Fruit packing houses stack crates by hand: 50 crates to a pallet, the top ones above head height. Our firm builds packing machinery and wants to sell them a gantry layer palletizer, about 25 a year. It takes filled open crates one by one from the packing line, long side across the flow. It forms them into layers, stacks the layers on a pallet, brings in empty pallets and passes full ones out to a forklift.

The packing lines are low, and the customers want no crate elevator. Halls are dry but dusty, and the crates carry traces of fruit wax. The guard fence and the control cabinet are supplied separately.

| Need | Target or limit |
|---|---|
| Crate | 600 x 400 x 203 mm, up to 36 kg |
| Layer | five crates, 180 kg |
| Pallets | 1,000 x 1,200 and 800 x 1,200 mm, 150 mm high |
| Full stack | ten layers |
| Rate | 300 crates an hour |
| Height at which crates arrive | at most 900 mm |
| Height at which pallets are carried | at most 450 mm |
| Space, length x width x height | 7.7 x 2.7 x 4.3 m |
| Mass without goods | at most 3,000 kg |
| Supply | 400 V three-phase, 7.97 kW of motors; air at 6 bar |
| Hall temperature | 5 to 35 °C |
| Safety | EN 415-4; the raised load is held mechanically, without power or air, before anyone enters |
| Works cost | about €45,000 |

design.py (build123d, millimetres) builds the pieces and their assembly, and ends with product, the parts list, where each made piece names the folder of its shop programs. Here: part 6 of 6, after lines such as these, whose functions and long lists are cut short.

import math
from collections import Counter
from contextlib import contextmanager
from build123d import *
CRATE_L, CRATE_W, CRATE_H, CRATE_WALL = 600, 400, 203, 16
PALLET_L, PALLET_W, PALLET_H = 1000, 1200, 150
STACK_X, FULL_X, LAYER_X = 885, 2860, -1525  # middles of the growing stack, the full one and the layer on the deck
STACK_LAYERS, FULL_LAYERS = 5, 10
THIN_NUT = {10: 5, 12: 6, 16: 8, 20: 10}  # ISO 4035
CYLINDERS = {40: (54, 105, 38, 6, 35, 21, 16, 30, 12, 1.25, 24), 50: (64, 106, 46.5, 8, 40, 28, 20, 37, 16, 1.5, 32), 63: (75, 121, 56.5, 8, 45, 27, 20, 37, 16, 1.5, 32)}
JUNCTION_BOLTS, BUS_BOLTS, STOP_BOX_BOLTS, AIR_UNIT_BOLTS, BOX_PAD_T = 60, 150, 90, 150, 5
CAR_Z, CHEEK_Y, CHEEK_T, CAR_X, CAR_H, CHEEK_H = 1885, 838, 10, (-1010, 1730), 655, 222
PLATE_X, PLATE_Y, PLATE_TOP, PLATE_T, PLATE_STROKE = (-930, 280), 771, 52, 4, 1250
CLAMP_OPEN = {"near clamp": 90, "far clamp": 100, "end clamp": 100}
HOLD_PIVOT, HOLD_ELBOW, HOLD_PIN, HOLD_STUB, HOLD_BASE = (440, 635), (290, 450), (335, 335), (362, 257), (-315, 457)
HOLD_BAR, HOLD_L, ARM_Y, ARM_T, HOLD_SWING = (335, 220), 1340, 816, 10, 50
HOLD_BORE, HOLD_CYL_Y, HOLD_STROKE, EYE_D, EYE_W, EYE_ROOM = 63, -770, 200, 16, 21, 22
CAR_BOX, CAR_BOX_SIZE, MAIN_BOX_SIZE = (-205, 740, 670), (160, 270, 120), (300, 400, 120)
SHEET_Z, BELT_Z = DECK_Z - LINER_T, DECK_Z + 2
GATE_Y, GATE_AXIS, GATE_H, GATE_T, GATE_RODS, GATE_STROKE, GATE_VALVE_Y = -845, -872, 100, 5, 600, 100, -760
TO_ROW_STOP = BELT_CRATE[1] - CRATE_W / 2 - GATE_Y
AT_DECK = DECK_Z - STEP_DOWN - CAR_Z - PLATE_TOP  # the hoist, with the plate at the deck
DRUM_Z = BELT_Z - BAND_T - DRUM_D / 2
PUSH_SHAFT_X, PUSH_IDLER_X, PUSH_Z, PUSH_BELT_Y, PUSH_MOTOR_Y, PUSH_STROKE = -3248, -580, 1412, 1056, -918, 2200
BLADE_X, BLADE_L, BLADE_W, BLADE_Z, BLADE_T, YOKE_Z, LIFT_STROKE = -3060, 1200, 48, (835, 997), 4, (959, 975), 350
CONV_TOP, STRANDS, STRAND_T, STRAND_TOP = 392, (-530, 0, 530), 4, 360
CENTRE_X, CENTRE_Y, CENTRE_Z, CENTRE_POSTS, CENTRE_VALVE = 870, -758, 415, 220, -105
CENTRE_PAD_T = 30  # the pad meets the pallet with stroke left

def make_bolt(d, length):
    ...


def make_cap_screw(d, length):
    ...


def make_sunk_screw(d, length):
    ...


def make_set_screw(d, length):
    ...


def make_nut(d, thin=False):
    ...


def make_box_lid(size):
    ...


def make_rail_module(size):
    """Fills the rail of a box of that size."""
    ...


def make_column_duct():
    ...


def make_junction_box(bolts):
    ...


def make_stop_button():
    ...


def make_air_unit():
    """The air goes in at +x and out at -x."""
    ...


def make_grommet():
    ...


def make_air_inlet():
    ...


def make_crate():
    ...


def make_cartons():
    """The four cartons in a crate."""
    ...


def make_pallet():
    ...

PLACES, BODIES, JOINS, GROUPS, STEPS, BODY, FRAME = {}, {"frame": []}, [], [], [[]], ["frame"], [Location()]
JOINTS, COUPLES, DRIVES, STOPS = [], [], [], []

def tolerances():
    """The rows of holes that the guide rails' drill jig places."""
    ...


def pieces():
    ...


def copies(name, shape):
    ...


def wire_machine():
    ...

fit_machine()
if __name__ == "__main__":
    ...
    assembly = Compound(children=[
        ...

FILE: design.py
        *copies("Terminal strip", make_rail_module(MAIN_BOX_SIZE)),  # Terminal strip
        *copies("Signal strip", make_rail_module(MAIN_BOX_SIZE)),  # Signal strip
        *copies("Terminal box lid", make_box_lid(MAIN_BOX_SIZE)),  # Terminal box lid
        *copies("Column duct", make_column_duct()),  # Column duct
        *copies("Stop button", make_stop_button()),  # Stop button
        *copies("Air unit", make_air_unit()),  # Air unit
        *copies("Junction box", make_junction_box(JUNCTION_BOLTS)),  # Junction box
        *copies("Bus module", make_junction_box(BUS_BOLTS)),  # Bus module
        *copies("Grommet", make_grommet()),  # Grommet
        *copies("Air inlet", make_air_inlet()),  # Air inlet
        *copies("Pallet", make_pallet()),  # Pallet
        *copies("Crate", make_crate()),  # Crate
        *copies("Cartons", make_cartons()),  # Cartons
        *copies("Bolt M10x16", make_bolt(10, 16)),  # Bolt M10x16
        *copies("Bolt M10x20", make_bolt(10, 20)),  # Bolt M10x20
        *copies("Bolt M10x25", make_bolt(10, 25)),  # Bolt M10x25
        *copies("Bolt M10x30", make_bolt(10, 30)),  # Bolt M10x30
        *copies("Bolt M10x35", make_bolt(10, 35)),  # Bolt M10x35
        *copies("Bolt M10x55", make_bolt(10, 55)),  # Bolt M10x55
        *copies("Bolt M10x60", make_bolt(10, 60)),  # Bolt M10x60
        *copies("Bolt M10x120", make_bolt(10, 120)),  # Bolt M10x120
        *copies("Bolt M12x110", make_bolt(12, 110)),  # Bolt M12x110
        *copies("Bolt M12x25", make_bolt(12, 25)),  # Bolt M12x25
        *copies("Bolt M12x80", make_bolt(12, 80)),  # Bolt M12x80
        *copies("Bolt M14x35", make_bolt(14, 35)),  # Bolt M14x35
        *copies("Bolt M16x110", make_bolt(16, 110)),  # Bolt M16x110
        *copies("Bolt M16x60", make_bolt(16, 60)),  # Bolt M16x60
        *copies("Bolt M16x70", make_bolt(16, 70)),  # Bolt M16x70
        *copies("Bolt M6x12", make_bolt(6, 12)),  # Bolt M6x12
        *copies("Bolt M6x16", make_bolt(6, 16)),  # Bolt M6x16
        *copies("Bolt M6x20", make_bolt(6, 20)),  # Bolt M6x20
        *copies("Bolt M8x12", make_bolt(8, 12)),  # Bolt M8x12
        *copies("Bolt M8x16", make_bolt(8, 16)),  # Bolt M8x16
        *copies("Bolt M8x18", make_bolt(8, 18)),  # Bolt M8x18
        *copies("Bolt M8x20", make_bolt(8, 20)),  # Bolt M8x20
        *copies("Bolt M8x25", make_bolt(8, 25)),  # Bolt M8x25
        *copies("Bolt M8x30", make_bolt(8, 30)),  # Bolt M8x30
        *copies("Bolt M8x40", make_bolt(8, 40)),  # Bolt M8x40
        *copies("Bolt M8x70", make_bolt(8, 70)),  # Bolt M8x70
        *copies("Cap screw M4x12", make_cap_screw(4, 12)),  # Cap screw M4x12
        *copies("Cap screw M4x20", make_cap_screw(4, 20)),  # Cap screw M4x20
        *copies("Cap screw M4x30", make_cap_screw(4, 30)),  # Cap screw M4x30
        *copies("Cap screw M4x75", make_cap_screw(4, 75)),  # Cap screw M4x75
        *copies("Cap screw M4x8", make_cap_screw(4, 8)),  # Cap screw M4x8
        *copies("Cap screw M5x30", make_cap_screw(5, 30)),  # Cap screw M5x30
        *copies("Cap screw M5x35", make_cap_screw(5, 35)),  # Cap screw M5x35
        *copies("Cap screw M5x8", make_cap_screw(5, 8)),  # Cap screw M5x8
        *copies("Cap screw M6x20", make_cap_screw(6, 20)),  # Cap screw M6x20
        *copies("Cap screw M6x90", make_cap_screw(6, 90)),  # Cap screw M6x90
        *copies("Cap screw M8x25", make_cap_screw(8, 25)),  # Cap screw M8x25
        *copies("Nut M10", make_nut(10)),  # Nut M10
        *copies("Nut M12", make_nut(12)),  # Nut M12
        *copies("Nut M16", make_nut(16)),  # Nut M16
        *copies("Nut M16x1.5", make_nut(16)),  # Nut M16x1.5
        *copies("Nut M6", make_nut(6)),  # Nut M6
        *copies("Nut M8", make_nut(8)),  # Nut M8
        *copies("Set screw M6x6", make_set_screw(6, 6)),  # Set screw M6x6
        *copies("Sunk screw M5x30", make_sunk_screw(5, 30)),  # Sunk screw M5x30
        *copies("Sunk screw M6x20", make_sunk_screw(6, 20)),  # Sunk screw M6x20
        *copies("Sunk screw M6x25", make_sunk_screw(6, 25)),  # Sunk screw M6x25
        *copies("Thin nut M10", make_nut(10, thin=True)),  # Thin nut M10
        *copies("Thin nut M12x1", make_nut(12, thin=True)),  # Thin nut M12x1
        *copies("Thin nut M12x1.25", make_nut(12, thin=True)),  # Thin nut M12x1.25
        *copies("Thin nut M16x1.5", make_nut(16, thin=True)),  # Thin nut M16x1.5
        *copies("Thin nut M20x1.5", make_nut(20, thin=True)),  # Thin nut M20x1.5
    ])

    ON_STACK = CONV_TOP + PALLET_H + STACK_LAYERS * CRATE_H - CAR_Z - PLATE_TOP  # the hoist, with the held layer on the stack
    DROP = 40  # the plate's ribs pass 16 above the stack; the hoist then sets the layer down
    BEHIND = LAYER_X - PALLET_L / 2 - BLADE_X - BLADE_W / 2  # the pusher, with its blade on the formed layer
    CENTRED = -PALLET_W / 2 - CENTRE_Y - CYLINDERS[40][7] - THIN_NUT[12] - CENTRE_PAD_T  # the centring pad, on the pallet
    product = {
        "name": "Portal layer palletizer",
        "yearly": 25,
        "pieces": pieces(),
        "bodies": BODIES,
        "joins": JOINS,
        "joints": JOINTS,
        "stops": STOPS,
        "couples": COUPLES,
        "loops": [{"between": ["holding piston", "holding bar"], "at": [HOLD_PIN[0], HOLD_CYL_Y, CAR_Z + HOLD_PIN[1]], "axis": [0, 1, 0]}],
        "drives": DRIVES,
        "tools": [{"on": "Layer plate-1", "at": [sum(PLATE_X) / 2, 0, CAR_Z + PLATE_TOP], "payload_kg": 180}],
        # The machine works inside a fence with locking doors, light curtains, and stop buttons at the crate infeed, the pallet outfeed and each door.
        # That and the cabinet (lockable isolator, 32 A fuses, PLC, safety relay, inverters, braking resistor) stand apart;
        # the cabinet's cables plug into the terminal box's two strips
        # 400 V three-phase, 25 A, from the cabinet, one fused inverter a motor, on the terminal strip (21 phases, 6 brake poles, 10 earths):
        #   hoist 3 kW 6.3 A (12 A peak), plate 0.75 kW 1.9 A, pusher 0.55 kW 1.5 A: a 12 mm hybrid cable each, with 4 x 1.5 for the motor,
        #   a pair for the brake from the inverter's brake relay, a pair for the thermal protector, and three screened pairs from the encoder;
        #   infeed belt 0.37 kW 1.1 A and three conveyor zones 1.1 kW 2.7 A: a 9 mm cable each, 4 x 1 and a pair for the thermal protector.
        # Earth: each motor's fourth core, and 6 mm2 from the terminal strip to bare studs on portal, carriage and conveyor, and on to the table.
        # 24 V, 5 A, from the cabinet, on the signal strip, 90 from the 400 V one (56 poles: 18 encoder, 14 thermal, 12 bus, 6 hoist switches, 4 stop, 2 dump valve).
        # Three 8 mm trunks, each fused at 2 A, carry it with the fieldbus; 5 mm leads with their own returns go on from the bus nodes,
        # and each valve's eight-core lead feeds both its solenoids and brings back its cylinders' reed switches:
        #   carriage's remote I/O: outputs for three clamp valves, the holding valve and the lock valve; inputs for plate home, plate out,
        #   top of the stack, layer height and the two slack-chain switches;
        #   table's bus module: outputs for the lift, turner and row stop valves; inputs for pusher home and end;
        #   conveyor's bus module: outputs for the centring valve.
        # Hard-wired: the hoist's two slow-down switches (the lower one is also its home) and two overtravel switches, by a six-core trunk from the
        #   near column's junction box; the dump valve; and the stop button's two contacts to the safety relay, which takes the torque off every inverter,
        #   drops the brakes and then dumps the air. The lock bolts spring into their racks, and the doors open only when both are seen there.
        # Air, 6 bar, from the inlet through the air unit: 10 mm to the carriage's manifold, 8 mm to each valve, 6 mm to each cylinder port.
        # The lines in the two energy chains are of continuous-flex grade, and bend there by 8 diameters or more.
        "cables": wire_machine(),
        "order": GROUPS + STEPS[0],
        "show": [
            {"move": {"plate": 1220, "hoist": ON_STACK + DROP, "pusher lift": LIFT_STROKE, "centring": CENTRED, "turner": 90, "row stop": GATE_STROKE}, "seconds": 1.3},
            {"move": {"plate": 0, "pusher": BEHIND, "infeed": math.degrees(TO_ROW_STOP / (BELT_Z - DRUM_Z)), "next crate": TO_ROW_STOP, "outfeed zone": 227, "full pallet": 180, "turner": 0}, "seconds": 1.3},
            {"move": {"hoist": ON_STACK}, "seconds": 0.3},
            {"move": {**CLAMP_OPEN, "holding bar": HOLD_SWING}, "seconds": 0.8},
            {"move": {"hoist": AT_DECK, "held layer": ON_STACK - AT_DECK, "pusher lift": 0}, "seconds": 1.5},
            {"move": {"pusher": PUSH_STROKE, "formed layer": PUSH_STROKE - BEHIND, "infeed zone": 360}, "seconds": 1.8},
        ],
        "carries": [{"on": ["Layer plate-1"], "newtons": 1800}, {"on": ["Deck-1"], "newtons": 1800}],  # each is spread over 1000 x 1200
        "tolerances": tolerances(),
        "stands": False,
        "mounted": [f"{piece}-{k + 1}" for piece in ("Base plate", "Leg foot", "Levelling foot") for k in range(len(PLACES[piece]))],
        "spec": {"grams": 2600000, "volts": 400, "watts": 7970},
    }
